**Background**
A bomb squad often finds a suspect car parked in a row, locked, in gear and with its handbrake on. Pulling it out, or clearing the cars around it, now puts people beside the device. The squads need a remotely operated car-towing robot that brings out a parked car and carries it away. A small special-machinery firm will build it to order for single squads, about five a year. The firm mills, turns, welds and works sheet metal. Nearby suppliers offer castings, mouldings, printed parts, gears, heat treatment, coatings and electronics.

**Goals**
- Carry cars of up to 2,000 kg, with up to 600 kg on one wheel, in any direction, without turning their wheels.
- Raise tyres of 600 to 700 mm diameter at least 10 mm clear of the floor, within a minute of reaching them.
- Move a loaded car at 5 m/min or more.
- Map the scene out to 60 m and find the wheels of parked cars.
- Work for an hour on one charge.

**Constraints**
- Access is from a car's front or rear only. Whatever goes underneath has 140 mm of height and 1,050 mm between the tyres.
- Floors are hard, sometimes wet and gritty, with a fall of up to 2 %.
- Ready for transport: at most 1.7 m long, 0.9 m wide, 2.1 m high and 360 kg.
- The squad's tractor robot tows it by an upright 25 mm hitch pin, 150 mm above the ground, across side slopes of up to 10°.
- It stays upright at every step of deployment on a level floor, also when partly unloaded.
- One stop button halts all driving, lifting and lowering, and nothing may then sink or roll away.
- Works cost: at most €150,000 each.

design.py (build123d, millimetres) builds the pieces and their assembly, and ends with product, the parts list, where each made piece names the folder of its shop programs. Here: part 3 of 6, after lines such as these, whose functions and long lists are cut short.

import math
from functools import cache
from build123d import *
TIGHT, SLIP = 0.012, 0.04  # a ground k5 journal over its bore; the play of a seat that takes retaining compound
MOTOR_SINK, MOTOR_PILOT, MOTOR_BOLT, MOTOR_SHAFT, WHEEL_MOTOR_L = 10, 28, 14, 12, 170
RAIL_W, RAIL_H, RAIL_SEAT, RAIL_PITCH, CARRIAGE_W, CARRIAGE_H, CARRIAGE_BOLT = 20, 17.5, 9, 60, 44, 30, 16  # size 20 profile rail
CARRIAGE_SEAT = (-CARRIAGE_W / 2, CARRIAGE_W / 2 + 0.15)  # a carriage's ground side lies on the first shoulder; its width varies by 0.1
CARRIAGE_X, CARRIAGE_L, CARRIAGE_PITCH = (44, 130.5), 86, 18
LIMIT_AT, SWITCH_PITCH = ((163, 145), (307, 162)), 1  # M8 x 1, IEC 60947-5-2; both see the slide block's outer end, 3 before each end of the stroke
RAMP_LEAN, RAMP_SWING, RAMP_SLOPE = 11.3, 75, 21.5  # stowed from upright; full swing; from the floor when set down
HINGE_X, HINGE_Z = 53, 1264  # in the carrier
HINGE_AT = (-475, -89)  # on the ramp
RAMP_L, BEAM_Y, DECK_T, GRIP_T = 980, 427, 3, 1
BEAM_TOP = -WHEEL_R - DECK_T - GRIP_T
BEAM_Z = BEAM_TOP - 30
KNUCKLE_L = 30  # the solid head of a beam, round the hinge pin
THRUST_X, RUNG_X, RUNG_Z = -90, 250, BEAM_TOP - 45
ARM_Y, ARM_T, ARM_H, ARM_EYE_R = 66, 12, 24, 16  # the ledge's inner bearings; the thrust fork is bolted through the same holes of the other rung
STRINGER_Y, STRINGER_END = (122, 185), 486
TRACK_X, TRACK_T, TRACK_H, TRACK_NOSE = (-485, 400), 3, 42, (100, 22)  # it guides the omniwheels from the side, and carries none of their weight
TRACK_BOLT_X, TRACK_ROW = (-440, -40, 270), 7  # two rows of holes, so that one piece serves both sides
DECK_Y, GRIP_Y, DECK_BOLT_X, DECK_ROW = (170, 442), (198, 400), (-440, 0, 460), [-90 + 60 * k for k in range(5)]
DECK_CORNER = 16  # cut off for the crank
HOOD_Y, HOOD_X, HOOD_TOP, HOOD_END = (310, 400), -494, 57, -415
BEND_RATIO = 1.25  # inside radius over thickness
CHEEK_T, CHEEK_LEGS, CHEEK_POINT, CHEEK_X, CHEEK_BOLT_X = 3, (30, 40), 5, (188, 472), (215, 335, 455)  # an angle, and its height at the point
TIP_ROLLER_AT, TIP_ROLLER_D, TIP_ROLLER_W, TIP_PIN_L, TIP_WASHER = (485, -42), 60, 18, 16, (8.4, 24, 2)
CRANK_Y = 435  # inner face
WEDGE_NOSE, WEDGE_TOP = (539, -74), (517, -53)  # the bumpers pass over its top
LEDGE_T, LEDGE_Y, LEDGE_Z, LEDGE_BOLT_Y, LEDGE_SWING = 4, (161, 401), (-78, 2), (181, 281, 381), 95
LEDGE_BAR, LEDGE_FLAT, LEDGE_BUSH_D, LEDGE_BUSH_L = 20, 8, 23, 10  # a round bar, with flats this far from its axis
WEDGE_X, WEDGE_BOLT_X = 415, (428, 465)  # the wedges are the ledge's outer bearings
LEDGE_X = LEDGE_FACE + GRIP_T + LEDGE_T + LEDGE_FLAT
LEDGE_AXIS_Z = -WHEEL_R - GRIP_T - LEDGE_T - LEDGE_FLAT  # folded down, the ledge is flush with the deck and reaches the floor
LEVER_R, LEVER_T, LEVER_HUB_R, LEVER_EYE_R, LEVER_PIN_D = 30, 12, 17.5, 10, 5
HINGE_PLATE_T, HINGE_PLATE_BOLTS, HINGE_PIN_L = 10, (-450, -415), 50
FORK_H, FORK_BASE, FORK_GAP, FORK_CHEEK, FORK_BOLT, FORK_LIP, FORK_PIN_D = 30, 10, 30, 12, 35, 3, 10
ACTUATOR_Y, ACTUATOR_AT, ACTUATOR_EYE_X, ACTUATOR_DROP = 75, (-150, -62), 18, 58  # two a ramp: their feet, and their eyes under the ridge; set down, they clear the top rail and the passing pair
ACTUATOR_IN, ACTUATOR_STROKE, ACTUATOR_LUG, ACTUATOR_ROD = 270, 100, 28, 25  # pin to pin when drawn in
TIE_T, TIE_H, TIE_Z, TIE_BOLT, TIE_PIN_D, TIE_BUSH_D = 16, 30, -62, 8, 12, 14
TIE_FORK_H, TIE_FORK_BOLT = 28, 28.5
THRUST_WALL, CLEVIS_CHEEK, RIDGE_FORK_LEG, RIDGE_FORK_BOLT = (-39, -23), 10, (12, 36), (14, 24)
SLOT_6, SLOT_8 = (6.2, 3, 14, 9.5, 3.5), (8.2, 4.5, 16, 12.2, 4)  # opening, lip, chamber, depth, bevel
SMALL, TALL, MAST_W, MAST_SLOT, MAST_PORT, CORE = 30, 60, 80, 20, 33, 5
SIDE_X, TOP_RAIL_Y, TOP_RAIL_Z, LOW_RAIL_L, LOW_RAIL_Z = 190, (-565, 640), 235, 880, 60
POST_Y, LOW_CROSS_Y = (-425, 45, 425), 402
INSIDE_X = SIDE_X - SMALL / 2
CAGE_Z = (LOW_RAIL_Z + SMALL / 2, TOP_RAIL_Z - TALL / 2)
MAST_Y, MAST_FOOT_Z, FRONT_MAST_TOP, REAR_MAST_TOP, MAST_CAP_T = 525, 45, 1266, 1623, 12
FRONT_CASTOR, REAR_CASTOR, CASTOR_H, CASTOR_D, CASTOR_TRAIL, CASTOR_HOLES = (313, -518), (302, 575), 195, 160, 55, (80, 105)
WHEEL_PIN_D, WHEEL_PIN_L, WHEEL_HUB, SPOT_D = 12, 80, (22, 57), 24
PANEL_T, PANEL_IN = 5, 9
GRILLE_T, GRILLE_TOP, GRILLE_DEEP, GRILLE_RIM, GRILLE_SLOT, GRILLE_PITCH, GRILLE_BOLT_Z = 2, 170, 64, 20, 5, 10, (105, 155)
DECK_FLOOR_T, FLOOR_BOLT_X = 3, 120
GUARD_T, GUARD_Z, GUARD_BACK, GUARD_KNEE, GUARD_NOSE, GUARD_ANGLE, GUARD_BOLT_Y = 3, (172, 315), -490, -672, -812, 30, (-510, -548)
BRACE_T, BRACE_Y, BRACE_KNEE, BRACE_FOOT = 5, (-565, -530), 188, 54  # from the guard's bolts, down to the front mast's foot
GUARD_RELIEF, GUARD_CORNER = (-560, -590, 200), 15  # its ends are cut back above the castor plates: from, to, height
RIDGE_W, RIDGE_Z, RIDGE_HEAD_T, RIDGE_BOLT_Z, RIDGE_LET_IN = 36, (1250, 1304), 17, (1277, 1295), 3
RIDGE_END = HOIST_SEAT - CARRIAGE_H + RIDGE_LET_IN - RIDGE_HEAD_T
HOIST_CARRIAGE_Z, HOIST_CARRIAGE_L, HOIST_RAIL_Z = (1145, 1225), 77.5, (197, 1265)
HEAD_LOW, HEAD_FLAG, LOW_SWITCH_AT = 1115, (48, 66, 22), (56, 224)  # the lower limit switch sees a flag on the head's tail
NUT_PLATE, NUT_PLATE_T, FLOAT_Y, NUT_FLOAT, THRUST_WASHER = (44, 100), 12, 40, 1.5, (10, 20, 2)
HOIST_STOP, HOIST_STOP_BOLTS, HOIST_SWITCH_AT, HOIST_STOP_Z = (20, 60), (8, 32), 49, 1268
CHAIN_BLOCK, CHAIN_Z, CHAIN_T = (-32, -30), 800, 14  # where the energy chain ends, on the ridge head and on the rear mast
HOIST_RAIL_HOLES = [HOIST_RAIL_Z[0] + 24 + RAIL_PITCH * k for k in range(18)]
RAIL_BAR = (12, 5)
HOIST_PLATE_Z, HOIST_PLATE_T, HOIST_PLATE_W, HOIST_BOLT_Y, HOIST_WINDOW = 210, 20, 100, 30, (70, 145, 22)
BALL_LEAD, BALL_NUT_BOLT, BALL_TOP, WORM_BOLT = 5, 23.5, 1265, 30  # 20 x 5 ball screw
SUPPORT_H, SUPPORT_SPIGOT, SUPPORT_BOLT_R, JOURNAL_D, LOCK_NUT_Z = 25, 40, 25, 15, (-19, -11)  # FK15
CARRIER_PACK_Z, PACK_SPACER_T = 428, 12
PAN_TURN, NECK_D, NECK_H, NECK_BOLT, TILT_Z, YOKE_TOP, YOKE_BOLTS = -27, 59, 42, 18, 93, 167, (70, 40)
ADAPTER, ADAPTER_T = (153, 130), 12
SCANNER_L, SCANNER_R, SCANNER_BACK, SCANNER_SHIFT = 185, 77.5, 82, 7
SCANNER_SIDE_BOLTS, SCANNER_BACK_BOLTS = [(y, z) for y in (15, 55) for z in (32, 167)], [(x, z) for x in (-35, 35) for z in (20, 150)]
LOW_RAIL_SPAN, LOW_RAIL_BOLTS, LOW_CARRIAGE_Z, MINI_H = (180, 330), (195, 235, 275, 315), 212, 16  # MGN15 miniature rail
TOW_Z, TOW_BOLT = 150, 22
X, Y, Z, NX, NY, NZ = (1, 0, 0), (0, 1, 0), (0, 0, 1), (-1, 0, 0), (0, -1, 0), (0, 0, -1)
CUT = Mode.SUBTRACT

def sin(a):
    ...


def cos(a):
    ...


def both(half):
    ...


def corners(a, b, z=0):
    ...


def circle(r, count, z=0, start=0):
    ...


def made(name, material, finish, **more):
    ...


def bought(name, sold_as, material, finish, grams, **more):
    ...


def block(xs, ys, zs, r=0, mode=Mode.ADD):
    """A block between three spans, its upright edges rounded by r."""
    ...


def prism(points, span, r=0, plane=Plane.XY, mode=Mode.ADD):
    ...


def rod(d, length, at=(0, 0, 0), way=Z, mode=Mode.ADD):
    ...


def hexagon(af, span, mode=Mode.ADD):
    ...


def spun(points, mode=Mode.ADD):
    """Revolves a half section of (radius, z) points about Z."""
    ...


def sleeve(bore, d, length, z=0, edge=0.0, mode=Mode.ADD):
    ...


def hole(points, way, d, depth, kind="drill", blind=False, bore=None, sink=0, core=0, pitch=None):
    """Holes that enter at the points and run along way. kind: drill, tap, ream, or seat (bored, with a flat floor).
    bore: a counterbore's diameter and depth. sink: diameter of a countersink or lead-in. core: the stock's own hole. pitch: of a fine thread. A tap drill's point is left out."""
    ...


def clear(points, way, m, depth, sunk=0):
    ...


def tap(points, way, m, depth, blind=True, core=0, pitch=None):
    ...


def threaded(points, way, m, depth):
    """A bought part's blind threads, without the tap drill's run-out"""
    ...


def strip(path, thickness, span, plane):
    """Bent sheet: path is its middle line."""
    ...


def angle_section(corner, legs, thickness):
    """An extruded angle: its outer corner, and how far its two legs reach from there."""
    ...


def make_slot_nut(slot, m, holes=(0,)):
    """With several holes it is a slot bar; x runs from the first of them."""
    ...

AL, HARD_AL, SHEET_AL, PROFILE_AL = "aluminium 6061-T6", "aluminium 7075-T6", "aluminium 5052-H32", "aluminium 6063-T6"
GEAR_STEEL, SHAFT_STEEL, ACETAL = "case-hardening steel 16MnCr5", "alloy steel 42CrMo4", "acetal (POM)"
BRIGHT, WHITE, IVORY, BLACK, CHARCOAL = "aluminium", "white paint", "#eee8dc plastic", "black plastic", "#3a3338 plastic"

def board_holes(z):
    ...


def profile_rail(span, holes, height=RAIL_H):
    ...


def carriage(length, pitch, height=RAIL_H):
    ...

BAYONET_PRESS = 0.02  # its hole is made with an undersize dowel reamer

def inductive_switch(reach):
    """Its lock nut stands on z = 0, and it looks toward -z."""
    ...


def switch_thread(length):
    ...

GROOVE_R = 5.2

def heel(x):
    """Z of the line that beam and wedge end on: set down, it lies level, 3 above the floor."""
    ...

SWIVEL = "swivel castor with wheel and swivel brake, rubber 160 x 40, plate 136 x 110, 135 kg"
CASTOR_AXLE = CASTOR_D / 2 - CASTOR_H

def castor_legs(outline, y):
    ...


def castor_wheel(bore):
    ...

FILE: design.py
@bought("Swivel castor fork", SWIVEL, "steel", "zinc steel", 1060)
def make_swivel_castor_fork():
    with BuildPart() as fork:
        block(both(33), (-38, 46), (-22, -16.1))
        castor_legs([(-38, -18), (-20, -60), (CASTOR_TRAIL - 12, CASTOR_AXLE - 15), (CASTOR_TRAIL + 16, CASTOR_AXLE - 12), (46, -18)], CASTOR_TRAIL)
        rod(20.2, 8, (0, 0, -15), NZ, CUT)
        prism([(44, -17), (100, -19), (136, -36), (135, -39), (99, -23), (44, -22)], both(24), plane=Plane.YZ)  # brake pedal
    return fork.part


@bought("Swivel castor wheel", SWIVEL, "rubber", "black rubber", 820)
def make_swivel_castor_wheel():
    return castor_wheel(WHEEL_PIN_D)


@bought("Castor buffer", "rubber buffer 40 x 14 with M8 stud", "rubber", "black rubber", 35, threads=[{"male": True, "d": 8, "pitch": 1.25, "from": [0, 0, 0], "to": [0, 0, -9]}])
def make_castor_buffer():
    with BuildPart() as buffer:
        spun([(0, -9), (4, -9), (4, 0), (20, 0), (20, 11), (17, 14), (0, 14)])
    return buffer.part


def tow_bolts(z):
    return corners(MAST_SLOT, TOW_BOLT, z)

@bought("Tow eye", "bolt-on towing eye, bore 30, plate 64 x 64, 5 kN", "steel C45", "zinc steel", 520)
def make_tow_eye():  # for the tractor robot's hitch
    """z out of the rear mast, y up."""
    with BuildPart() as eye:
        block(both(32), both(32), (0, 8), 6)
        block(both(12), both(8), (8, 50))
        rod(60, 16, (0, -8, 70), Y)
        rod(30, 16, (0, -8, 70), Y, CUT)
        clear(tow_bolts(8), NZ, 6, 8)
    return eye.part


def panel_spans(a, b):
    return (a + SMALL / 2 - PANEL_IN, b - SMALL / 2 + PANEL_IN), (CAGE_Z[0] - SLOT_6[3], CAGE_Z[1] + PANEL_IN)


@made("Side panel", "ABS", "#2c2a2a plastic")
def make_side_panel():
    with BuildPart() as panel:
        block(*panel_spans(*POST_Y[1:]), (0, PANEL_T), 2)
    return panel.part


GRILLE_AT, GRILLE_L = sum(POST_Y[:2]) / 2, POST_Y[1] - POST_Y[0] - SMALL - 2
GRILLE_OPEN = GRILLE_L / 2 - GRILLE_RIM  # half the frame's window


def grille_bolts(z):
    """x along the bay from its middle, y up from the floor, z out of the frame's back."""
    return [(x, y, z) for x in both((GRILLE_L - GRILLE_RIM) / 2) for y in GRILLE_BOLT_Z]


@made("Grille frame", "ABS", BLACK)
def make_grille_frame():  # it sits in the slots, behind the grille
    along, up = panel_spans(*POST_Y[:2])
    with BuildPart() as frame:
        block([y - GRILLE_AT for y in along], up, (0, PANEL_T), 2)
        block(both(GRILLE_OPEN), (CAGE_Z[0] + 9, CAGE_Z[1] - 2), (0, PANEL_T), 4, CUT)
        clear(grille_bolts(0), Z, 5, PANEL_T)
    return frame.part


def grille_path():
    face, top = PANEL_T + GRILLE_T / 2, GRILLE_TOP - GRILLE_T / 2
    return [(CAGE_Z[0] + 2, face), (top, face), (top, face - GRILLE_DEEP)]


def grille_slots():
    """The two ends of each slot, in the front and in the top."""
    (low, face), (top, _), _ = grille_path()
    ends = both(GRILLE_OPEN - GRILLE_PITCH)
    return ([[(x, low + k * GRILLE_PITCH, face) for x in ends] for k in range(1, int((top - low) / GRILLE_PITCH))],
            [[(x, top, face - 2 - k * GRILLE_PITCH) for x in ends] for k in range(1, int(GRILLE_DEEP / GRILLE_PITCH))])


GRILLE_NOTCH = (GRILLE_OPEN - 1, GRILLE_TOP - (BEND_RATIO + 1) * GRILLE_T - 1)  # the top is cut back to pass the frame's window


@made("Grille", SHEET_AL, "black paint")
def make_grille():  # a low cover of long ribs, bent back over the electronics
    with BuildPart() as grille:
        strip(grille_path(), GRILLE_T, both(GRILLE_L / 2), Plane.YZ)
        for s in (1, -1):
            block((s * GRILLE_NOTCH[0], s * GRILLE_L), (GRILLE_NOTCH[1], GRILLE_TOP), (-GRILLE_DEEP, PANEL_T + GRILLE_T), mode=CUT)
        for way, slots in zip((Z, Y), grille_slots()):
            with BuildSketch(*[Plane((0, y, z), x_dir=X, z_dir=way) for (_, y, z), _ in slots]) as ribs:
                SlotCenterToCenter(2 * (GRILLE_OPEN - GRILLE_PITCH), GRILLE_SLOT)
            extrude(ribs.sketch, GRILLE_T, both=True, mode=CUT)
        clear(grille_bolts(PANEL_T), Z, 5, GRILLE_T)
    return grille.part


FLOOR_UNITS = {"Main computer": (0, 230, 100, 80), "Network switch": (-95, -110, 25, 45), "Contactor": (100, -130, 0, 25),
               "Stop transmitter": (110, -330, 20, 30)}  # place, and half spacing of the screws
FLOOR_BOARD = (0, -290)


def unit_bolts(name, z=0):
    x, y, a, b = FLOOR_UNITS[name]
    return [(x + s * a, y + s * b, z) for s in (1, -1)]


@made("Bay floor", SHEET_AL, BRIGHT)
def make_bay_floor():
    with BuildPart() as floor:
        block(both(INSIDE_X - 1), both(LOW_CROSS_Y + SMALL / 2), (0, DECK_FLOOR_T), 4)
        clear(corners(FLOOR_BOLT_X, LOW_CROSS_Y), Z, 6, DECK_FLOOR_T)
        clear([p for name in FLOOR_UNITS for p in unit_bolts(name)], Z, 4, DECK_FLOOR_T)
        tap([(FLOOR_BOARD[0] + x, FLOOR_BOARD[1] + y, 0) for x, y, _ in board_holes(0)], Z, 3, DECK_FLOOR_T, False)
    return floor.part


def floor_unit(name, size, fins=0):
    x, y = FLOOR_UNITS[name][:2]
    with BuildPart() as unit:
        block(both(size[0] / 2), both(size[1] / 2), (0, size[2]), 4)
        for k in range(fins):
            at = (k - (fins - 1) / 2) * 16
            block((at - 4, at + 4), both(size[1] / 2), (size[2] - 10, size[2]), mode=CUT)
        threaded([(u - x, v - y, 0) for u, v, _ in unit_bolts(name)], Z, 4, 8)
    return unit.part


@bought("Main computer", "fanless industrial computer 24 V 60 W, Ethernet and CAN", "aluminium", "black paint", 3200)
def make_main_computer():
    return floor_unit("Main computer", (240, 200, 75), 13)


@bought("Network switch", "industrial Ethernet switch, 8 ports, 24 V 5 W", "steel", "dark grey paint", 500)
def make_network_switch():
    return floor_unit("Network switch", (80, 120, 45))


@bought("Contactor", "dc contactor 36 V coil, 50 A", "PA6-GF30", BLACK, 380)
def make_contactor():
    return floor_unit("Contactor", (50, 70, 60))


@bought("Stop transmitter", "safety radio transmitter 868 MHz, 10 to 48 V 2 W, built-in aerial", "ABS", "#e8c01a plastic", 120)
def make_stop_transmitter():
    return floor_unit("Stop transmitter", (60, 80, 25))


@bought("Board pillar", "hexagon standoff M3 x 8, male and female", "brass", "nickel", 2, threads=[{"male": True, "d": 3, "pitch": 0.5, "from": [0, 0, 0], "to": [0, 0, -4]}])
def make_board_pillar():
    with BuildPart() as pillar:
        hexagon(5.5, (0, 8))
        rod(3, 4, way=NZ)
        threaded([(0, 0, 8)], NZ, 3, 5.5)
    return pillar.part


BLUE_BOX_X, BLUE_BOX_BOLT, BLUE_BOX = -112, 39, (62, (-62, 18), 108)
CONVERTER_AT, CONVERTER_BOLT = (-375, TOP_RAIL_Z - 15), 34
CHOPPER_AT, CHOPPER_D, CHOPPER_FINS, CHOPPER_TOP, CHOPPER_BOLT = (-110, -320), 48, (260, 306), 348, 17


@bought("Sensor converter", "dc-dc converter 36 V to 24 V, 200 W, in a housing, with fused outputs", "ABS", "#2468c0 plastic", 650)
def make_sensor_converter():
    wide, along, high = BLUE_BOX
    with BuildPart() as box:
        block(both(wide / 2), along, (0, high), 22)
        fillet(box.edges().group_by(Axis.Z)[-1], 10)
        block(both(BLUE_BOX_BOLT + 7), both(10), (0, 4), 3)
        clear([(x, 0, 4) for x in both(BLUE_BOX_BOLT)], NZ, 6, 4)
    return box.part


@bought("Drive converter", "dc-dc converter 36 V to 24 V, 600 W, finned, with fused outputs", "aluminium", "black paint", 900)
def make_drive_converter():
    with BuildPart() as box:
        block((0, 50), both(25), both(45))
        for z in range(-38, 40, 9):
            block((8, 44), both(25), (z, z + 4), mode=CUT)
        block((6, 46), both(18), both(45))
        block((0, 4), both(CONVERTER_BOLT + 8), both(12))
        clear([(4, y, 0) for y in both(CONVERTER_BOLT)], NX, 6, 4)
    return box.part


def chopper_bolts():
    return [(4 - INSIDE_X - CHOPPER_AT[0], y, TOP_RAIL_Z + 15) for y in both(CHOPPER_BOLT)]


@bought("Brake chopper", "brake chopper for a 24 V bus, 27 V, with a finned round resistor of 100 W and a foot", "aluminium", "#8e8c92 paint", 420)
def make_brake_chopper():  # burns what the sinking ridge feeds back
    """z from the floor."""
    (low, high), r, root, pitch, rail = CHOPPER_FINS, CHOPPER_D / 2, 15, 7, -INSIDE_X - CHOPPER_AT[0]
    fins = [p for z in range(low, high, pitch) for p in ((root, z), (r, z), (r, z + 4), (root, z + 4))]
    with BuildPart() as chopper:
        spun([(0, low - 18), (root, low - 18), *fins, (root, high + 2), (19, high + 2), (19, CHOPPER_TOP - 18), (r - 2, CHOPPER_TOP - 18), (r - 2, CHOPPER_TOP), (0, CHOPPER_TOP)])
        block((rail, 0), both(8), (low - 18, low - 4))
        block((rail, rail + 4), both(CHOPPER_BOLT + 7), (TOP_RAIL_Z + 3, TOP_RAIL_Z + 27))
        for x in both(11):  # terminal posts
            with Locations((x, 0, CHOPPER_TOP)):
                Cylinder(3, 12, align=(Align.CENTER, Align.CENTER, Align.MIN))
                Cylinder(5.5, 6, align=(Align.CENTER, Align.CENTER, Align.MIN))
        clear(chopper_bolts(), NX, 6, 4)
    return chopper.part


def guard_path():
    x = INSIDE_X - GUARD_T / 2
    nose = x - (GUARD_KNEE - GUARD_NOSE) * math.tan(math.radians(GUARD_ANGLE))
    return [(-x, GUARD_BACK), (-x, GUARD_KNEE), (-nose, GUARD_NOSE), (nose, GUARD_NOSE), (x, GUARD_KNEE), (x, GUARD_BACK)]


def guard_outline(front):
    """From the side, as far as front."""
    (low, top), (a, b, relief) = GUARD_Z, GUARD_RELIEF
    return [(GUARD_BACK, top), (GUARD_BACK, relief), (a, relief), (b, low), (front, low), (front, top)]


def guard_bolts(side):
    return [(side * (INSIDE_X - GUARD_T), y, TOP_RAIL_Z + z) for y in GUARD_BOLT_Y for z in both(15)]


@made("Guard", SHEET_AL, BRIGHT)
def make_guard():
    with BuildPart() as guard:
        strip(guard_path(), GUARD_T, GUARD_Z, Plane.XY)
        prism(guard_outline(GUARD_NOSE - 2 * GUARD_CORNER), both(SIDE_X), GUARD_CORNER, Plane.YZ, Mode.INTERSECT)
        for side in (1, -1):
            clear(guard_bolts(side), (side, 0, 0), 6, GUARD_T)
    return guard.part


BRACE_SPAN = (-BRACE_Y[1], -BRACE_Y[0])


def brace_path():
    x, low = INSIDE_X - GUARD_T - BRACE_T / 2, MAST_FOOT_Z - BRACE_T / 2
    half = [(BRACE_FOOT, low), (x, BRACE_KNEE), (x, TOP_RAIL_Z + TALL / 2)]
    return [(-u, z) for u, z in half[::-1]] + half


def brace_bolts():
    """Those that it shares with the guard on each side, and those into the mast's ports."""
    return ({s: [(x - s * BRACE_T, y, z) for x, y, z in guard_bolts(s) if BRACE_Y[0] < y < BRACE_Y[1]] for s in (1, -1)},
            [(x, -MAST_Y - MAST_PORT, MAST_FOOT_Z - BRACE_T) for x in both(MAST_PORT)])


@made("Mast brace", SHEET_AL, BRIGHT)
def make_mast_brace():  # two diagonals in one strap, which hang the front mast's foot from the top rails, beside the wheels
    sides, foot = brace_bolts()
    with BuildPart() as brace:
        strip(brace_path(), BRACE_T, BRACE_SPAN, Plane.XZ)
        for s, points in sides.items():
            clear(points, (s, 0, 0), 6, BRACE_T)
        clear(foot, Z, 6, BRACE_T)
    return brace.part


@made("Battery spacer", ACETAL, BLACK)
def make_battery_spacer():
    with BuildPart() as spacer:
        block(both(30), both(11), (0, PACK_SPACER_T), 3)
        hole([(x, 0, 0) for x in both(MAST_SLOT)], Z, 6.6, PACK_SPACER_T)
    return spacer.part


# ======================================================================== hoist and ridge
HOIST_RAIL = "profile rail 20, 1068 long, with two standard carriages, 17.8 kN, 27.8 kN static"
BALL_SCREW = "ball screw and nut 20 x 5, thread 1000 long, 15.2 kN"
SUPPORT = "flanged fixed-end support unit FK15 for a ball screw, with paired angular bearings"
HOIST_MOTOR = "brushless worm gear motor 24 V 200 W, 300 rpm, 3 N m, hollow shaft 12, with brake, absolute encoder and built-in CAN controller"
HOIST_TOP = HOIST_PLATE_Z + HOIST_PLATE_T


@bought("Hoist rail", HOIST_RAIL, "bearing steel", "ground steel", 2360)
def make_hoist_rail():
    return profile_rail(HOIST_RAIL_Z, HOIST_RAIL_HOLES)


@bought("Hoist carriage", HOIST_RAIL, "bearing steel", "ground steel", 300)
def make_hoist_carriage():  # with one pair aboard, the two on a mast take 217 N m as a couple of 2.7 kN
    return carriage(HOIST_CARRIAGE_L, CARRIAGE_PITCH)


@made("Rail slot bar", "steel C45", "zinc steel")
def make_rail_slot_bar():  # in the mast's slot, it takes all the rail's screws
    (width, thick), holes = RAIL_BAR, [z - HOIST_RAIL_HOLES[0] for z in HOIST_RAIL_HOLES]
    with BuildPart() as bar:
        block((-width, holes[-1] + width), both(width / 2), (-thick, 0))
        tap([(x, 0, 0) for x in holes], NZ, 5, thick, False)
    return bar.part


@made("Hoist stop", AL, BRIGHT)
def make_hoist_stop():  # one keeps the carriages on their rail, 4 above the stroke's end; one holds the upper limit switch, two the energy chain
    width, length = HOIST_STOP
    with BuildPart() as stop:
        block(both(width / 2), both(width / 2), (0, length))
        clear([(0, width / 2, z) for z in HOIST_STOP_BOLTS], NY, 6, width)
        tap([(width / 2, 0, HOIST_SWITCH_AT)], NX, 8, width, False, pitch=SWITCH_PITCH)
    return stop.part


@bought("Hoist switch", "inductive limit switch M8 x 1, long, NPN, 10 to 55 V, 2 mm on any metal", "brass", "nickel", 20, threads=switch_thread(HOIST_STOP[0]))
def make_hoist_switch():  # it sees the upper carriage's side or the head's flag, 9 before an end of the stroke
    return inductive_switch(2 * MAST_SLOT + (HOIST_STOP[0] - CARRIAGE_W) / 2 - 1)


def support_bolts(z):
    return circle(SUPPORT_BOLT_R, 4, z, 45)


@made("Hoist plate", AL, BRIGHT)
def make_hoist_plate():
    with BuildPart() as plate:
        block(both(INSIDE_X), both(HOIST_PLATE_W / 2), (0, HOIST_PLATE_T))
        for s in (1, -1):
            block((s * HOIST_WINDOW[0], s * HOIST_WINDOW[1]), both(HOIST_WINDOW[2]), (0, HOIST_PLATE_T), 10, CUT)
        hole([(0, 0, HOIST_PLATE_T)], NZ, SUPPORT_SPIGOT, HOIST_PLATE_T, "seat", sink=SUPPORT_SPIGOT + 1)
        tap(support_bolts(HOIST_PLATE_T), NZ, 5, 12)
        clear(corners(WORM_BOLT + 6, WORM_BOLT, HOIST_PLATE_T), NZ, 6, HOIST_PLATE_T)
        for s in (1, -1):
            tap([(s * INSIDE_X, y, HOIST_PLATE_T / 2) for y in both(HOIST_BOLT_Y)], (-s, 0, 0), 6, 18)
    return plate.part


@bought("Screw support", SUPPORT, "steel", "blackened steel", 380)
def make_screw_support():
    with BuildPart() as support:
        block(both(26), both(26), (0, 15), 6)
        rod(SUPPORT_SPIGOT - 0.04, 17, way=NZ)
        rod(34, SUPPORT_H - 2)
        spun([(0, -17), (11, -17), (11, 0), (13, 0), (13, 10), (11, 10), (11, SUPPORT_H), (0, SUPPORT_H)], CUT)
        rod(30, 6, (0, 0, LOCK_NUT_Z[1]), NZ, CUT)
        clear(support_bolts(15), NZ, 5, 15)
    return support.part


@bought("Screw support sleeve", SUPPORT, "steel", "steel", 70)
def make_screw_support_sleeve():
    with BuildPart() as inner:
        bore, low = JOURNAL_D / 2, LOCK_NUT_Z[1]
        spun([(bore, low), (10.95, low), (10.95, 0.02), (12.95, 0.02), (12.95, 9.98), (10.95, 9.98), (10.95, SUPPORT_H), (bore, SUPPORT_H)])
    return inner.part


def journal_thread(male):
    return [{"male": male, "d": JOURNAL_D, "pitch": 1, "from": [0, 0, LOCK_NUT_Z[0]], "to": [0, 0, LOCK_NUT_Z[1]]}]


@bought("Support nut", "slotted lock nut M15 x 1, 25 x 8, self-locking", "steel C45", "blackened steel", 18, threads=journal_thread(False))
def make_support_nut():
    with BuildPart() as nut:
        sleeve(JOURNAL_D, 25, LOCK_NUT_Z[1] - LOCK_NUT_Z[0], LOCK_NUT_Z[0])
        with Locations((0, 0, sum(LOCK_NUT_Z) / 2)):
            with PolarLocations(12.5, 4):
                Box(4, 4, 10, mode=CUT)
    return nut.part


@bought("Ball screw", BALL_SCREW, "bearing steel", "steel", 2450, threads=journal_thread(True))
def make_ball_screw():
    top, r, low, end = BALL_TOP - HOIST_TOP, JOURNAL_D / 2, LOCK_NUT_Z[0], -70
    with BuildPart() as ball:
        spun([(0, low), (r, low), (r, SUPPORT_H), (10, SUPPORT_H), (10, top - 1), (9, top), (0, top)])
        rod(MOTOR_SHAFT - 0.03, low - end, (0, 0, low), NZ)
        block((4.5, 6), both(6), (end, -HOIST_PLATE_T), mode=CUT)
    return ball.part


@bought("Ball nut", BALL_SCREW, "bearing steel", "steel", 330)
def make_ball_nut():
    with BuildPart() as nut:
        rod(58, 10, way=NZ)
        block(both(22), both(30), (-10, 0), mode=Mode.INTERSECT)
        rod(36, 52, way=NZ)
        rod(20.1, 52, way=NZ, mode=CUT)
        clear([(0, y, 0) for y in both(BALL_NUT_BOLT)], NZ, 6, 10)
    return nut.part


@bought("Hoist motor", HOIST_MOTOR, "aluminium", "grey paint", 2300)
def make_hoist_motor():
    with BuildPart() as motor:
        block((-44, 56), both(38), (-55, 0), 6)
        rod(54, 160, (28, -38, -28), NY)
        spun([(0, -55), (10, -55), (10, -45), (20, -45), (20, -10), (10, -10), (10, 0), (0, 0)], CUT)
        threaded(corners(WORM_BOLT + 6, WORM_BOLT), NZ, 6, 12)
    return motor.part


@bought("Hoist motor wheel", HOIST_MOTOR, "bronze", "bronze", 200)
def make_hoist_motor_wheel():
    with BuildPart() as wheel:
        spun([(6, -55), (9.95, -55), (9.95, -44.9), (19.9, -44.9), (19.9, -10.1), (9.95, -10.1), (9.95, 0), (6, 0)])
        block((4.52, 7), both(5), (-55, -1))
    return wheel.part


def ridge_fork_bolts(x):
    """From the bar's underside: x across the bar, y along it, z up."""
    return [(x, y, RIDGE_FORK_BOLT[1]) for y in both(RIDGE_FORK_BOLT[0])]


@made("Ridge bar", HARD_AL, BRIGHT)
def make_ridge_bar():
    """z along it, y up from its underside."""
    high, end = RIDGE_Z[1] - RIDGE_Z[0], RIDGE_END + RIDGE_LET_IN
    with BuildPart() as bar:
        block(both(RIDGE_W / 2), (0, high), both(end))
        hole([(0, 0, 0)], Y, 24, high)
        tap([(0, 0, z) for z in both(FLOAT_Y)], Y, 6, 13)
        tap([(RIDGE_W / 2, HINGE_Z - RIDGE_Z[0], z) for z in both(TIE_FORK_BOLT)], NX, 8, RIDGE_W, False)
        clear([(x, z, y + middle) for middle in both(ACTUATOR_Y) for x, y, z in ridge_fork_bolts(RIDGE_W / 2)], NX, 8, RIDGE_W)
        for s in (1, -1):
            tap([(0, z - RIDGE_Z[0], s * end) for z in RIDGE_BOLT_Z], (0, 0, -s), 8, 23.5)
    return bar.part


@made("Nut plate", HARD_AL, BRIGHT)
def make_nut_plate():  # the ridge rests on it through two thrust washers, and can slide and rock there, so that the ball nut takes no side load
    with BuildPart() as plate:
        block(*[both(v / 2) for v in NUT_PLATE], (0, NUT_PLATE_T), 8)
        hole([(0, 0, 0)], Z, 22, NUT_PLATE_T)
        hole([(0, y, 0) for y in both(FLOAT_Y)], Z, 8 + 2 * NUT_FLOAT, NUT_PLATE_T)
        tap([(0, y, 0) for y in both(BALL_NUT_BOLT)], Z, 6, NUT_PLATE_T, False)
    return plate.part


def hoist_carriage_bolts(z):
    return [(MAST_SLOT + x, middle - HINGE_Z + y, z) for middle in HOIST_CARRIAGE_Z for x, y, _ in corners(CARRIAGE_BOLT, CARRIAGE_PITCH)]


def chain_bolts(z):
    return [(CHAIN_BLOCK[0], CHAIN_BLOCK[1] + y, z) for y in HOIST_STOP_BOLTS]


@made("Ridge head", HARD_AL, "black anodised aluminium")
def make_ridge_head():
    """y up from the hinges, z toward the mast. Bar and carriages are let into it, so that their screws take no torque."""
    low, top, wide, seats = HEAD_LOW - HINGE_Z, RIDGE_Z[1] - HINGE_Z, HINGE_X + 17, (RIDGE_HEAD_T - RIDGE_LET_IN, RIDGE_HEAD_T)
    side, flag, tall = HEAD_FLAG
    with BuildPart() as head:
        prism([(-wide, 16), (-wide, -16), (2 * MAST_SLOT - side, -100), (2 * MAST_SLOT - side, low), (flag, low), (flag, low + tall), (side, low + tall + flag - side),
               (side, -50), (wide, -16), (wide, 16), (28, top), (-28, top)], (0, RIDGE_HEAD_T), 9)
        block(both(RIDGE_W / 2 + 0.025), (RIDGE_Z[0] - HINGE_Z - GROOVE_R, top + 10), (0, RIDGE_LET_IN), GROOVE_R, CUT)
        block([MAST_SLOT + x for x in CARRIAGE_SEAT], (low - 10, GROOVE_R), seats, GROOVE_R, CUT)
        block((side, flag + 10), (low - 10, low + tall), seats, GROOVE_R, CUT)
        hole([(x, 0, RIDGE_HEAD_T) for x in both(HINGE_X)], NZ, 16, RIDGE_HEAD_T, "ream", sink=17)
        clear([(0, z - HINGE_Z, RIDGE_HEAD_T) for z in RIDGE_BOLT_Z], NZ, 8, RIDGE_HEAD_T - RIDGE_LET_IN)
        clear(hoist_carriage_bolts(0), Z, 5, seats[0], 5.5)
        tap(chain_bolts(RIDGE_HEAD_T), NZ, 6, RIDGE_HEAD_T, False)
    return head.part


@bought("Hinge bush", "flanged sintered bronze bush 12 x 16 x 12", "bronze", "bronze", 11)
def make_hinge_bush():  # its flange leaves the ramp 1 of end play
    with BuildPart() as bush:
        spun([(6.01, -11), (8, -11), (8, 0), (10, 0), (10, 1.5), (6.01, 1.5)])
    return bush.part


FORK_W, EYE_R = FORK_GAP + 2 * FORK_CHEEK, 13


def fork_pin_hole(x, z, width=FORK_W, y=0, d=FORK_PIN_D):
    """Through both cheeks of a fork whose middle is at y, from the outside."""
    s = math.copysign(1, y)
    hole([(x, y + s * width / 2, z)], (0, -s, 0), d, width, "ream")


@made("Actuator fork", HARD_AL, BRIGHT)
def make_actuator_fork():  # for the ledge's actuator, which pushes square on its seat
    """z from its seat, y along the pin. Its lips straddle the rung."""
    with BuildPart() as fork:
        block(both(SMALL / 2 + 5), both(FORK_BOLT + 6.5), (-FORK_LIP, FORK_BASE))
        block(both(SMALL / 2 + 0.15), both(FORK_BOLT + 6.5), (-FORK_LIP, 0), mode=CUT)
        for s in (1, -1):
            block(both(SMALL / 2 - 3), (s * FORK_GAP / 2, s * FORK_W / 2), (FORK_BASE, FORK_H + 12))
        clear([(0, y, FORK_BASE) for y in both(FORK_BOLT)], NZ, 6, FORK_BASE)
        fork_pin_hole(0, FORK_H)
    return fork.part


RIDGE_EYE_Z, RIDGE_FORK_X = HINGE_Z - ACTUATOR_DROP - RIDGE_Z[0], RIDGE_W / 2 + RIDGE_FORK_LEG[0]
RIDGE_FORK_W, THRUST_FORK_W, TIE_FORK_W = ACTUATOR_ROD + 1 + 2 * CLEVIS_CHEEK, ACTUATOR_LUG + 1 + 2 * CLEVIS_CHEEK, TIE_T + 1 + 2 * FORK_CHEEK


@made("Ridge fork", HARD_AL, BRIGHT)
def make_ridge_fork():  # for one actuator of each ramp; its legs hug the ridge bar, and take their moment as a couple
    """z up from the bar's underside, y along the pins."""
    low, leg, half = RIDGE_EYE_Z - EYE_R, RIDGE_FORK_X - RIDGE_W / 2, RIDGE_FORK_W / 2
    with BuildPart() as fork:
        block(both(RIDGE_FORK_X), both(half), (low, RIDGE_FORK_LEG[1]), 2)
        block(both(RIDGE_W / 2 + 0.025), both(half), (0, RIDGE_FORK_LEG[1]), mode=CUT)
        block(both(RIDGE_FORK_X), both(half - CLEVIS_CHEEK), (low, -leg), mode=CUT)
        clear(ridge_fork_bolts(RIDGE_FORK_X), NX, 8, leg)
        tap(ridge_fork_bolts(-RIDGE_FORK_X), X, 8, leg, False)
        for x in both(ACTUATOR_EYE_X):
            fork_pin_hole(x, RIDGE_EYE_Z, RIDGE_FORK_W)
    return fork.part


TIE_FORK_BOLTS = [(0, y, FORK_CHEEK) for y in both(TIE_FORK_BOLT)]


@made("Tie fork", HARD_AL, BRIGHT)
def make_tie_fork():  # a ramp's middle hinge
    """z out from the ridge bar's side, y along the pin."""
    half, reach = TIE_FORK_H / 2, HINGE_X - RIDGE_W / 2
    with BuildPart() as fork:
        block(both(half), both(TIE_FORK_BOLT + 8), (0, FORK_CHEEK))
        for s in (1, -1):
            block(both(half), (s * (TIE_FORK_W / 2 - FORK_CHEEK), s * TIE_FORK_W / 2), (FORK_CHEEK, reach + half))
        clear(TIE_FORK_BOLTS, NZ, 8, FORK_CHEEK)
        fork_pin_hole(0, reach, TIE_FORK_W, d=TIE_PIN_D)
    return fork.part


THRUST_SEAT = (THRUST_X, 0, RUNG_Z + SMALL / 2)
TIE_BOLTS = [(THRUST_WALL[1], 0, TIE_Z - THRUST_SEAT[2] + z) for z in both(TIE_BOLT)]


@made("Ramp tie", HARD_AL, BRIGHT)
def make_ramp_tie():  # it brings the actuators' push straight back to the ridge between their forks, so that neither ridge nor rung is bent sideways
    """x down the ramp from the hinge, y out of the deck."""
    end, rise, r = THRUST_X + THRUST_WALL[0] - HINGE_AT[0], TIE_Z - HINGE_AT[1], TIE_H / 2
    with BuildPart() as tie:
        prism([(0, -r), (end - TIE_H, rise - r), (end, rise - r), (end, rise + r), (end - TIE_H, rise + r), (0, r)], (0, TIE_T))
        rod(TIE_H, TIE_T)
        hole([(0, 0, TIE_T)], NZ, TIE_BUSH_D, TIE_T, "ream", sink=TIE_BUSH_D + 1)
        tap([(end, rise + y, TIE_T / 2) for y in both(TIE_BOLT)], NX, 8, 22)
    return tie.part


@made("Thrust fork", HARD_AL, BRIGHT)
def make_thrust_fork():  # it holds both actuators' feet and the tie between them, and lifts the ramp by its upper rung
    """z up from the rung, x from its middle."""
    x, z, top = ACTUATOR_AT[0] - THRUST_SEAT[0], ACTUATOR_AT[1] - THRUST_SEAT[2], TIE_Z + TIE_H / 2 - THRUST_SEAT[2]
    (face, back), nose, half, gap = THRUST_WALL, x - EYE_R, ACTUATOR_Y + THRUST_FORK_W / 2, THRUST_FORK_W / 2 - CLEVIS_CHEEK
    with BuildPart() as fork:
        block((face, TALL / 2 - 6), both(half), (0, FORK_BASE))
        block(THRUST_WALL, both(half), (0, top))
        block((nose, face), both(half), (z - EYE_R, top))
        for y, wide in ((-ACTUATOR_Y, gap), (0, half - THRUST_FORK_W), (ACTUATOR_Y, gap)):
            block((nose - 10, face), (y - wide, y + wide), (0, top), 8.2, CUT)
        tap(corners(15, ARM_Y, FORK_BASE), NZ, 6, FORK_BASE, False)
        clear(TIE_BOLTS, NX, 8, back - face)
        for y in both(ACTUATOR_Y):
            fork_pin_hole(x, z, THRUST_FORK_W, y)
    return fork.part


def ramp_place(side):
    """The pair's own axes in the carrier; side 1 is the left ramp."""
    lean = Plane((0, 0, 0), x_dir=(-sin(RAMP_LEAN), 0, -cos(RAMP_LEAN)), z_dir=(-cos(RAMP_LEAN), 0, sin(RAMP_LEAN))).location
    return Rot(0, 0, 0 if side > 0 else 180) * Pos(-HINGE_X, 0, HINGE_Z) * lean * Pos(-HINGE_AT[0], 0, -HINGE_AT[1])


ACTUATOR_FOOT = Vector(ACTUATOR_AT[0], 0, ACTUATOR_AT[1])
ACTUATOR_EYE = (ramp_place(1).inverse() * Pos(-ACTUATOR_EYE_X, 0, HINGE_Z - ACTUATOR_DROP)).position
ACTUATOR_L = (ACTUATOR_EYE - ACTUATOR_FOOT).length
EYE_W = FORK_GAP - 0.4
ACTUATOR = "electric linear actuator 24 V, 6000 N, 5 mm/s, stroke 100, self-locking, with end switches, absolute position sensor and built-in CAN controller that keeps two in step"
GEARBOX_Z, MOTOR_OFFSET = (18, 63), 46


def between(foot, eye, pins=Y):
    """An actuator's axes: z from its foot to its eye, y along the pins."""
    way = (eye - foot).normalized()
    return Plane(foot, x_dir=Vector(pins).cross(way), z_dir=way).location


@bought("Actuator", ACTUATOR, "aluminium", "black paint", 1344)
def make_actuator():
    """Its motor lies toward -x, away from the deck."""
    (low, high), half, top = GEARBOX_Z, ACTUATOR_LUG / 2, ACTUATOR_IN - 22
    with BuildPart() as case:
        with BuildSketch(Plane.XY.offset(low)):
            with Locations((-MOTOR_OFFSET / 2, 0)):
                SlotCenterToCenter(MOTOR_OFFSET, 52)
        extrude(amount=high - low)
        chamfer(case.edges().group_by(Axis.Z)[0] + case.edges().group_by(Axis.Z)[-1], 2)
        block(both(half), both(half), (0, low))
        rod(ACTUATOR_LUG, ACTUATOR_LUG, (0, -half, 0), Y)
        rod(38, top - high, (0, 0, high))
        rod(41, 14, (0, 0, top), NZ)
        rod(42, 78, (-MOTOR_OFFSET, 0, high))
        rod(ACTUATOR_ROD + 0.2, top, (0, 0, high), mode=CUT)
        rod(FORK_PIN_D + 0.2, ACTUATOR_LUG, (0, -half, 0), Y, CUT)
    return case.part


@bought("Actuator rod", ACTUATOR, "stainless steel", "chrome", 476)
def make_actuator_rod():
    r, start = ACTUATOR_ROD / 2, GEARBOX_Z[1] + ACTUATOR_L - ACTUATOR_IN
    with BuildPart() as ram:
        spun([(0, start), (r, start), (r, ACTUATOR_L + r - 2), (r - 2, ACTUATOR_L + r), (0, ACTUATOR_L + r)])
        rod(FORK_PIN_D + 0.2, ACTUATOR_ROD, (0, -r, ACTUATOR_L), Y, CUT)
    return ram.part


# ======================================================================== ramp
@made("Knuckle", AL, BRIGHT)
def make_knuckle():
    """z along the beam, from the hinge."""
    with BuildPart() as knuckle:
        block(both(SMALL / 2), both(TALL / 2), both(KNUCKLE_L / 2))
        hole([(SMALL / 2, 0, 0)], NX, 12, SMALL, "ream", sink=13)
        clear([(0, y, -KNUCKLE_L / 2) for y in both(15)], Z, 6, KNUCKLE_L)
    return knuckle.part


@made("Hinge plate", HARD_AL, BRIGHT)
def make_hinge_plate():  # takes the hinge pin's thread
    with BuildPart() as plate:
        block((-RAMP_L / 2 + 1, HINGE_PLATE_BOLTS[1] + 12), both(TALL / 2 - 2), (0, HINGE_PLATE_T), 6)
        tap([(HINGE_AT[0], 0, 0)], Z, 10, HINGE_PLATE_T, False)
        clear([(x, y, 0) for x in HINGE_PLATE_BOLTS for y in both(15)], Z, 6, HINGE_PLATE_T)
    return plate.part


def hood_path():
    return [(-STRINGER_END, DECK_T / 2), (HOOD_X - DECK_T / 2, DECK_T / 2), (HOOD_X - DECK_T / 2, HOOD_TOP - BEAM_TOP + DECK_T / 2), (HOOD_END, HOOD_TOP - BEAM_TOP + DECK_T / 2)]


def deck_bolts(hand, z):
    """Those into the stringer, and those into the beam, which the cheek's follow."""
    return [(x, hand * STRINGER_Y[1], z) for x in DECK_BOLT_X], [(x, hand * BEAM_Y, z) for x in (DECK_BOLT_X[0], *DECK_ROW)]


@made("Deck slot bar", PROFILE_AL, BRIGHT)
def make_deck_slot_bar():  # in the beam's slot, it takes the deck's row of screws and the cheek's
    return make_slot_nut(6, 4, [*DECK_ROW, *CHEEK_BOLT_X])


def hood_span(hand):
    return sorted(-hand * y for y in HOOD_Y)


def deck_plan(hand):
    end, (inner, outer) = STRINGER_END, DECK_Y
    return [(x, hand * y) for x, y in ((-end, inner), (end, inner), (end, outer - DECK_CORNER), (end - DECK_CORNER, outer), (-end, outer))]


def cheek_bolts(hand, z):
    return [(x, hand * BEAM_Y, z) for x in CHEEK_BOLT_X]


def deck(hand):
    """Its head is bent over the upper wheels, which keeps the pair from tipping off."""
    with BuildPart() as plate:
        prism(deck_plan(hand), (0, DECK_T))
        strip(hood_path(), DECK_T, hood_span(hand), Plane.XZ)
        for m, points in zip((6, 4), deck_bolts(hand, 0)):
            clear(points, Z, m, DECK_T)
        clear(cheek_bolts(hand, 0), Z, 4, DECK_T)
    return plate.part


@made("Deck left", SHEET_AL, "#c4bcb0 paint")
def make_deck_left():
    return deck(1)


@made("Deck right", SHEET_AL, "#c4bcb0 paint")
def make_deck_right():
    return deck(-1)


GRIT = "self-adhesive anti-slip sheet, corundum grit 60 on PVC, 1 thick, "  # the Mecanum rollers need a friction of 0.56 on the deck, and 0.7 on the ledge

@bought("Grip sheet", GRIT + "968 x 202", "PVC", "#6e3a34 rubber", 190)
def make_grip_sheet():
    with BuildPart() as sheet:
        block(both(STRINGER_END - 2), both((GRIP_Y[1] - GRIP_Y[0]) / 2), (0, GRIP_T), 2)
    return sheet.part


@bought("Ledge grip", GRIT + "202 x 62", "PVC", "#e4e2dc rubber", 12)
def make_ledge_grip():
    with BuildPart() as sheet:
        block(both((GRIP_Y[1] - GRIP_Y[0]) / 2), (LEDGE_AXIS_Z + 8, LEDGE_Z[1]), (0, GRIP_T), 2)
    return sheet.part


def track_path():
    """y from its seat on the stringer, toward the ramp's middle."""
    return [(TRACK_X[0], TRACK_T / 2), (TRACK_X[1] - TRACK_NOSE[0], TRACK_T / 2), (TRACK_X[1], TRACK_T / 2 + TRACK_NOSE[1])]


@made("Wheel track", SHEET_AL, BRIGHT)
def make_wheel_track():  # its nose is bent inward, and starts where the bumpers no longer dip
    with BuildPart() as track:
        strip(track_path(), TRACK_T, both(TRACK_H / 2), Plane.XY)
        clear([(x, 0, z) for x in TRACK_BOLT_X for z in both(TRACK_ROW)], Y, 6, TRACK_T)
    return track.part


CHEEK_SEAT, CHEEK_Y = BEAM_TOP + DECK_T, DECK_Y[1] + CHEEK_T
CHEEK_SLOPE = [(x, CHEEK_SEAT + z) for x, z in ((CHEEK_X[0], CHEEK_POINT), (CHEEK_X[1] - 12, CHEEK_LEGS[1]), (CHEEK_X[0], CHEEK_LEGS[1]))]  # what is cut off its upright leg


def cheek_section(hand):
    return angle_section((hand * CHEEK_Y, CHEEK_SEAT), (-hand * CHEEK_LEGS[0], CHEEK_LEGS[1]), CHEEK_T)


def cheek(hand):
    """A kerb on the deck's edge, which runs out to a point up the ramp."""
    with BuildPart() as kerb:
        prism(cheek_section(hand), CHEEK_X, plane=Plane.YZ)
        prism(CHEEK_SLOPE, both(2 * CHEEK_Y), plane=Plane.XZ, mode=CUT)
        clear(cheek_bolts(hand, CHEEK_SEAT), Z, 4, CHEEK_T)
    return kerb.part


@made("Cheek left", PROFILE_AL, BRIGHT)
def make_cheek_left():
    return cheek(1)


@made("Cheek right", PROFILE_AL, BRIGHT)
def make_cheek_right():
    return cheek(-1)


def tip_roller_section():
    r, w, recess, floor = TIP_ROLLER_D / 2, TIP_ROLLER_W, TIP_WASHER[1] / 2 + 1, TIP_PIN_L - TIP_WASHER[2] - 0.2
    return [(4.1, 0), (r - 3, 0), (r, 3), (r, w - 3), (r - 3, w), (recess, w), (recess, floor), (4.1, floor)]


@made("Tip roller", "TPU", "#d9a414 plastic")
def make_tip_roller():
    with BuildPart() as roller:
        spun(tip_roller_section())
    return roller.part


LEDGE_BAR_END, LEDGE_FLATS, CRANK_MID = CRANK_Y + LEVER_T, (LEDGE_Y[0] - 0.5, LEDGE_Y[1] + 0.5), CRANK_Y + LEVER_T / 2


@made("Ledge bar", "steel C45", "zinc steel")
def make_ledge_bar():  # it runs in four bushes, two of them beside the lever, and has a tip roller's crank on each end
    with BuildPart() as bar:
        rod(LEDGE_BAR, 2 * LEDGE_BAR_END, (0, 0, -LEDGE_BAR_END))
        for s in (1, -1):
            block((-LEDGE_BAR, -LEDGE_FLAT), both(LEDGE_BAR), [s * y for y in LEDGE_FLATS], mode=CUT)
        tap([(-LEDGE_FLAT, 0, s * y) for y in LEDGE_BOLT_Y for s in (1, -1)], X, 6, LEDGE_FLAT + LEDGE_BAR / 2, False)
        hole([(0, LEDGE_BAR / 2, z) for z in (0, *both(CRANK_MID))], NY, LEVER_PIN_D - BAYONET_PRESS, LEDGE_BAR, "ream")
    return bar.part


def ledge_bearing(outline, thickness, eye=True):
    """x down the ramp, y out of the deck."""
    prism(outline, (0, thickness))
    if eye:
        rod(2 * ARM_EYE_R, thickness, (LEDGE_X, LEDGE_AXIS_Z, 0))
    hole([(LEDGE_X, LEDGE_AXIS_Z, thickness)], NZ, LEDGE_BUSH_D, thickness, "ream", sink=LEDGE_BUSH_D + 1)


@made("Ledge arm", AL, BRIGHT)
def make_ledge_arm():  # it brings the rod's push back to the rung that the ledge's actuator stands on
    start, low = RUNG_X - TALL / 2 + 4, RUNG_Z + SMALL / 2
    with BuildPart() as arm:
        ledge_bearing([(start, low), (RUNG_X + TALL / 2, low), (LEDGE_X, LEDGE_AXIS_Z - ARM_H / 2), (LEDGE_X, LEDGE_AXIS_Z + ARM_H / 2), (RUNG_X + TALL / 2, low + ARM_H), (start, low + ARM_H)], ARM_T)
        tap([(RUNG_X + x, low, ARM_T / 2) for x in both(15)], Y, 6, 17)
    return arm.part


@made("Tip wedge", AL, "black anodised aluminium")
def make_tip_wedge():  # on the beam's inner face; it carries the ledge's bar, and noses out beyond the roller
    top, (nose, _), deck_end = BEAM_TOP - 1, WEDGE_NOSE, STRINGER_END + 2
    with BuildPart() as wedge:
        ledge_bearing([(WEDGE_X, BEAM_Z + 1), (WEDGE_BOLT_X[1], heel(WEDGE_BOLT_X[1])), (nose, heel(nose)), WEDGE_NOSE, WEDGE_TOP, (deck_end + 6, WEDGE_TOP[1]), (deck_end, top), (WEDGE_X, top)],
                      LEDGE_BUSH_L, False)
        clear([(x, BEAM_Z + 15, 0) for x in WEDGE_BOLT_X], Z, 6, LEDGE_BUSH_L)
    return wedge.part


@made("Ledge", AL, WHITE)
def make_ledge():
    mid = sum(LEDGE_Y) / 2
    with BuildPart() as plate:
        block([y - mid for y in LEDGE_Y], LEDGE_Z, (0, LEDGE_T), 4)
        clear([(y - mid, LEDGE_AXIS_Z, 0) for y in LEDGE_BOLT_Y], Z, 6, LEDGE_T)
    return plate.part


LEVER_EYE = (LEVER_R * sin(LEDGE_SWING / 2), -LEVER_R * cos(LEDGE_SWING / 2))  # ledge raised; the lever swings evenly about straight down


CRANK_EYE = (TIP_ROLLER_AT[0] - LEDGE_X, TIP_ROLLER_AT[1] - LEDGE_AXIS_Z)


def bar_lever(eye):
    """Pinned on the ledge's bar; y up from the deck."""
    reach = math.hypot(*eye)
    with BuildSketch() as outline:
        Circle(LEVER_HUB_R)
        with Locations(eye):
            Circle(LEVER_EYE_R)
        with Locations(Rot(0, 0, math.degrees(math.atan2(eye[1], eye[0]))) * Pos(reach / 2, 0)):
            Rectangle(reach, 2 * LEVER_EYE_R)
    extrude(outline.sketch, LEVER_T, dir=Z)
    hole([(0, 0, 0)], Z, LEDGE_BAR + SLIP, LEVER_T, "ream", sink=LEDGE_BAR + 1)


@made("Ledge lever", HARD_AL, BRIGHT)
def make_ledge_lever():
    with BuildPart() as lever:
        bar_lever(LEVER_EYE)
        hole([(*LEVER_EYE, 0)], Z, FORK_PIN_D, LEVER_T, "ream")
        hole([(0, LEVER_HUB_R, LEVER_T / 2)], NY, LEVER_PIN_D, 2 * LEVER_HUB_R, "ream")
    return lever.part


@made("Roller crank", HARD_AL, "black anodised aluminium")
def make_roller_crank():  # as the ledge folds, it swings the tip roller out and down, so that the ramp lands and runs on it
    with BuildPart() as crank:
        bar_lever(CRANK_EYE)
        tap([(*CRANK_EYE, 0)], Z, 6, LEVER_T, False)
        hole([(0, -LEVER_HUB_R, LEVER_T / 2)], Y, LEVER_PIN_D, 2 * LEVER_HUB_R + 3, "ream")
    return crank.part


LEDGE_MOTOR = "electric linear actuator 24 V, 2500 N, 5 mm/s, stroke 50, self-locking, with clevis, end switches, absolute position sensor and built-in CAN controller"
LEDGE_FOOT, LEDGE_EYE = Vector(RUNG_X + TALL / 2 + FORK_H, 0, RUNG_Z), Vector(LEDGE_X + LEVER_EYE[0], 0, LEDGE_AXIS_Z + LEVER_EYE[1])
LEDGE_MOTOR_L, LEDGE_STROKE, CLEVIS_W = (LEDGE_EYE - LEDGE_FOOT).length, 50, 24


@bought("Ledge motor", LEDGE_MOTOR, "aluminium", "dark grey paint", 850)
def make_ledge_motor():  # it lies wholly under the deck
    """Its motor lies beside the tube, toward -y."""
    length, low, high, motor = LEDGE_MOTOR_L - LEDGE_STROKE, 28, 58, 32
    with BuildPart() as case:
        with BuildSketch(Plane.XY.offset(low)):
            with Locations((0, -motor / 2 - 2)):
                SlotCenterToCenter(motor + 4, motor + 8, rotation=90)
        extrude(amount=high - low)
        block(both(EYE_R), both(EYE_W / 2), (0, low))
        rod(2 * EYE_R, EYE_W, (0, -EYE_W / 2, 0), Y)
        rod(30, length - 42 - high, (0, 0, high))
        rod(motor, 67, (0, -motor - 4, high))
        rod(18.2, length, (0, 0, high + 2), mode=CUT)
        rod(FORK_PIN_D + 0.1, EYE_W, (0, -EYE_W / 2, 0), Y, CUT)
    return case.part


@bought("Ledge motor rod", LEDGE_MOTOR, "stainless steel", "chrome", 200)
def make_ledge_motor_rod():
    """Run out."""
    end = LEDGE_MOTOR_L
    with BuildPart() as ram:
        rod(18, end - 62 - LEDGE_STROKE, (0, 0, 62 + LEDGE_STROKE))
        block(both(LEVER_EYE_R - 1), both(CLEVIS_W / 2), (end - 41, end))
        rod(2 * LEVER_EYE_R - 2, CLEVIS_W, (0, -CLEVIS_W / 2, end), Y)
        block(both(LEVER_EYE_R), both(LEVER_T / 2 + 0.2), (end - 36, end + LEVER_EYE_R), mode=CUT)
        rod(FORK_PIN_D, CLEVIS_W, (0, -CLEVIS_W / 2, end), Y, CUT)
    return ram.part


# ======================================================================== scanners and radios
PAN_TILT = "servo pan-tilt unit 24 V 120 W, strain-wave gears, encoders, brakes and CAN controller, 2 and 12 N m"
SCANNER = "laser scanner 190 deg, 80 m, 24 V 22 W, Ethernet, 155 x 160 x 185"
BEIGE = "#c9a880 paint"


def mast_cap():
    block(both(MAST_W / 2), both(MAST_W / 2), (0, MAST_CAP_T), 2)
    clear(corners(MAST_PORT, MAST_PORT, MAST_CAP_T), NZ, 6, MAST_CAP_T, 6.5)


@made("Front mast cap", AL, BRIGHT)
def make_front_mast_cap():
    with BuildPart() as cap:
        mast_cap()
        clear(circle(NECK_BOLT, 4), Z, 5, MAST_CAP_T)
    return cap.part


ROD_AERIALS = [(-26, 8), (12, 12)]


@made("Rear mast cap", AL, BRIGHT)
def make_rear_mast_cap():
    with BuildPart() as cap:
        mast_cap()
        tap([(x, y, 0) for x, y in ROD_AERIALS], Z, 8, MAST_CAP_T, False)
    return cap.part


@bought("Pan neck", PAN_TILT, "aluminium", "brass", 450)
def make_pan_neck():
    with BuildPart() as neck:
        spun([(0, 0), (NECK_D / 2, 0), (NECK_D / 2, NECK_H), (15, NECK_H), (15, NECK_H + 10), (20, NECK_H + 10), (20, NECK_H + 20), (0, NECK_H + 20)])
        threaded(circle(NECK_BOLT, 4), Z, 5, 10)
    return neck.part


@bought("Pan body", PAN_TILT, "aluminium", BEIGE, 1050)
def make_pan_body():
    with BuildPart() as body:
        block(both(46), both(36), (NECK_H, 2 * TILT_Z - NECK_H), 1.5)
        spun([(0, NECK_H), (15.05, NECK_H), (15.05, NECK_H + 9.9), (20.05, NECK_H + 9.9), (20.05, NECK_H + 20.1), (0, NECK_H + 20.1)], CUT)
        rod(30.1, 92, (-46, 0, TILT_Z), X, CUT)
        for x, z in ((-41, 72), (41, 72), (-41, 118), (41, 118), (-34, 92), (33, 52)):
            rod(3.5, 1, (x, -36, z), Y, CUT)  # cover screws
    return body.part


@bought("Tilt yoke", PAN_TILT, "aluminium", BEIGE, 400)
def make_tilt_yoke():
    with BuildPart() as yoke:
        block(both(56), both(31), (YOKE_TOP - 10, YOKE_TOP))
        for s in (1, -1):
            block((s * 46.1, s * 56), both(31), (TILT_Z, YOKE_TOP))
            rod(62, 9.9, (s * 46.1, 0, TILT_Z), (s, 0, 0))
        rod(30, 100, (-50, 0, TILT_Z), X)
        rod(60, 15, (56, 0, TILT_Z), X)
        block((-73, -56), both(24), (TILT_Z - 31, TILT_Z + 30))
        threaded(corners(YOKE_BOLTS[0] / 2, YOKE_BOLTS[1] / 2, YOKE_TOP), NZ, 5, 7.5)
        threaded([(-73, y, TILT_Z + y * 1.5) for y in both(14)], X, 4, 8)
    return yoke.part


@bought("Colour camera", "colour camera with two lenses, 24 V 4 W, Ethernet", "aluminium", WHITE, 190)
def make_colour_camera():
    with BuildPart() as camera:
        block((-40, 0), both(25), (-31, 30), 1.5)
        for z in both(12.5):
            rod(18, 4, (-25, -25, z), Y, CUT)
        clear([(-40, y, y * 1.5) for y in both(14)], X, 4, 40, 11)
    return camera.part


@bought("Camera lens", "colour camera with two lenses, 24 V 4 W, Ethernet", "glass", "#2a1c1c plastic", 5)
def make_camera_lens():
    with BuildPart() as lens:
        rod(18, 3.5)
    return lens.part


def top_scanner_place():
    """On the adapter's top face: it lies on its side and looks toward -y."""
    return Plane((SCANNER_L / 2 + SCANNER_SHIFT, 0, SCANNER_R), x_dir=Z, z_dir=NX).location


def adapter_bolts(z):
    return [(SCANNER_L / 2 + SCANNER_SHIFT - along, y, z) for y, along in SCANNER_SIDE_BOLTS]


@made("Scanner adapter", AL, WHITE)
def make_scanner_adapter():
    with BuildPart() as plate:
        block(both(ADAPTER[0] / 2), both(ADAPTER[1] / 2), (0, ADAPTER_T), 3)
        clear(corners(YOKE_BOLTS[0] / 2, YOKE_BOLTS[1] / 2, ADAPTER_T), NZ, 5, ADAPTER_T, 5.5)
        clear(adapter_bolts(ADAPTER_T), NZ, 6, ADAPTER_T)
    return plate.part


def scanner_plan(span):
    with BuildSketch(Plane.XY.offset(span[0])) as plan:
        with BuildLine():
            ThreePointArc((-SCANNER_R, 0), (0, -SCANNER_R), (SCANNER_R, 0))
            FilletPolyline((SCANNER_R, 0), (SCANNER_R, SCANNER_BACK), (-SCANNER_R, SCANNER_BACK), (-SCANNER_R, 0), radius=10)
        make_face()
    extrude(plan.sketch, span[1] - span[0], dir=Z)


SCANNER_BANDS = (74, 97, 152, 175)  # body, ring, window, ring, cap


def scanner_body(side):
    """z from the plug end; it looks toward -y. Of its two sides' threads, only those of the side in use are drawn"""
    with BuildPart() as body:
        scanner_plan((0, SCANNER_L))
        fillet(body.edges().group_by(Axis.Z)[-1], 3)
        block(both(SCANNER_R), (-SCANNER_R, 8), (SCANNER_BANDS[0], SCANNER_BANDS[3]), mode=CUT)
        display = 9 - SCANNER_R
        block(both(32), (-SCANNER_R, display), (6, 32), mode=CUT)
        rod(14, 3, (22, display, 19), Y, CUT)  # the USB socket's cap
        rod(11, 3, (22, display + 3, 19), NY)
        block((-24, -12), (display, display + 1), (11, 27), mode=CUT)  # the digit's window, and five lamps
        for k in range(5):
            rod(3, 1, (-6 + 4.5 * k, display, 19), Y, CUT)
        for x, y in ((-45, 30), (-15, 50), (15, 50), (45, 30)):  # M12 plugs with their nuts
            rod(12, 22, (x, y, 0), NZ)
            rod(16, 8, (x, y, -10), NZ)
        threaded([(side * SCANNER_R, y, z) for y, z in SCANNER_SIDE_BOLTS], (-side, 0, 0), 6, 13)
        threaded([(x, SCANNER_BACK, z) for x, z in SCANNER_BACK_BOLTS], NY, 6, 10)
    return body.part


def scanner_window():
    a, b, c, d = SCANNER_BANDS
    r = SCANNER_R - 1.5
    with BuildPart() as window:
        spun([(0, a), (r, a), (r, b), (r - 3, b), (r - 15, c), (r - 8, c), (r - 8, c + 4), (r - 2, c + 4), (r, c + 6), (r, d), (0, d)])
        for x, y, z in [p for z in ((a + b) / 2, (c + 6 + d) / 2) for p in circle(r, 3, z, -30) if p[1] < 0]:  # the hood's screws
            rod(6, 2, (x, y, z), (-x, -y, 0), CUT)
        block(both(SCANNER_R), (8, SCANNER_R), (a, d), mode=CUT)
    return window.part


@bought("Top scanner", SCANNER + ", blue", "aluminium", "#2f86d6 paint", 3300)
def make_top_scanner():
    return scanner_body(-1)


@bought("Top scanner window", SCANNER + ", blue", "PC", BLACK, 400)
def make_top_scanner_window():
    return scanner_window()


@bought("Low scanner", SCANNER + ", grey", "aluminium", "#e2ddd0 paint", 3300)
def make_low_scanner():
    return scanner_body(1)


@bought("Low scanner window", SCANNER + ", grey", "PC", BLACK, 400)
def make_low_scanner_window():
    return scanner_window()


MINI_RAIL = "profile rail and carriage miniature 15, long, 150 long, 6.37 kN"
CYLINDER = "electric cylinder 24 V 20 W, 200 N, 15 mm/s, stroke 90, self-locking, with encoder and built-in CAN controller"
STRUT = "slim electric linear actuator 24 V 10 W, 20 x 20, 150 N, 15 mm/s, stroke 32, self-locking, with position sensor and built-in CAN controller"


@bought("Scanner rail", MINI_RAIL, "bearing steel", "ground steel", 160)
def make_scanner_rail():
    waist = [(7.5, 0), (7.5, 5), (6.3, 6.5), (7.5, 8), (7.5, 10)]
    with BuildPart() as rail:
        prism(waist + [(-y, z) for y, z in waist[::-1]], LOW_RAIL_SPAN, plane=Plane.YZ)
        hole([(x, 0, 10) for x in LOW_RAIL_BOLTS], NZ, 3.5, 10, bore=(6, 4.5))
    return rail.part
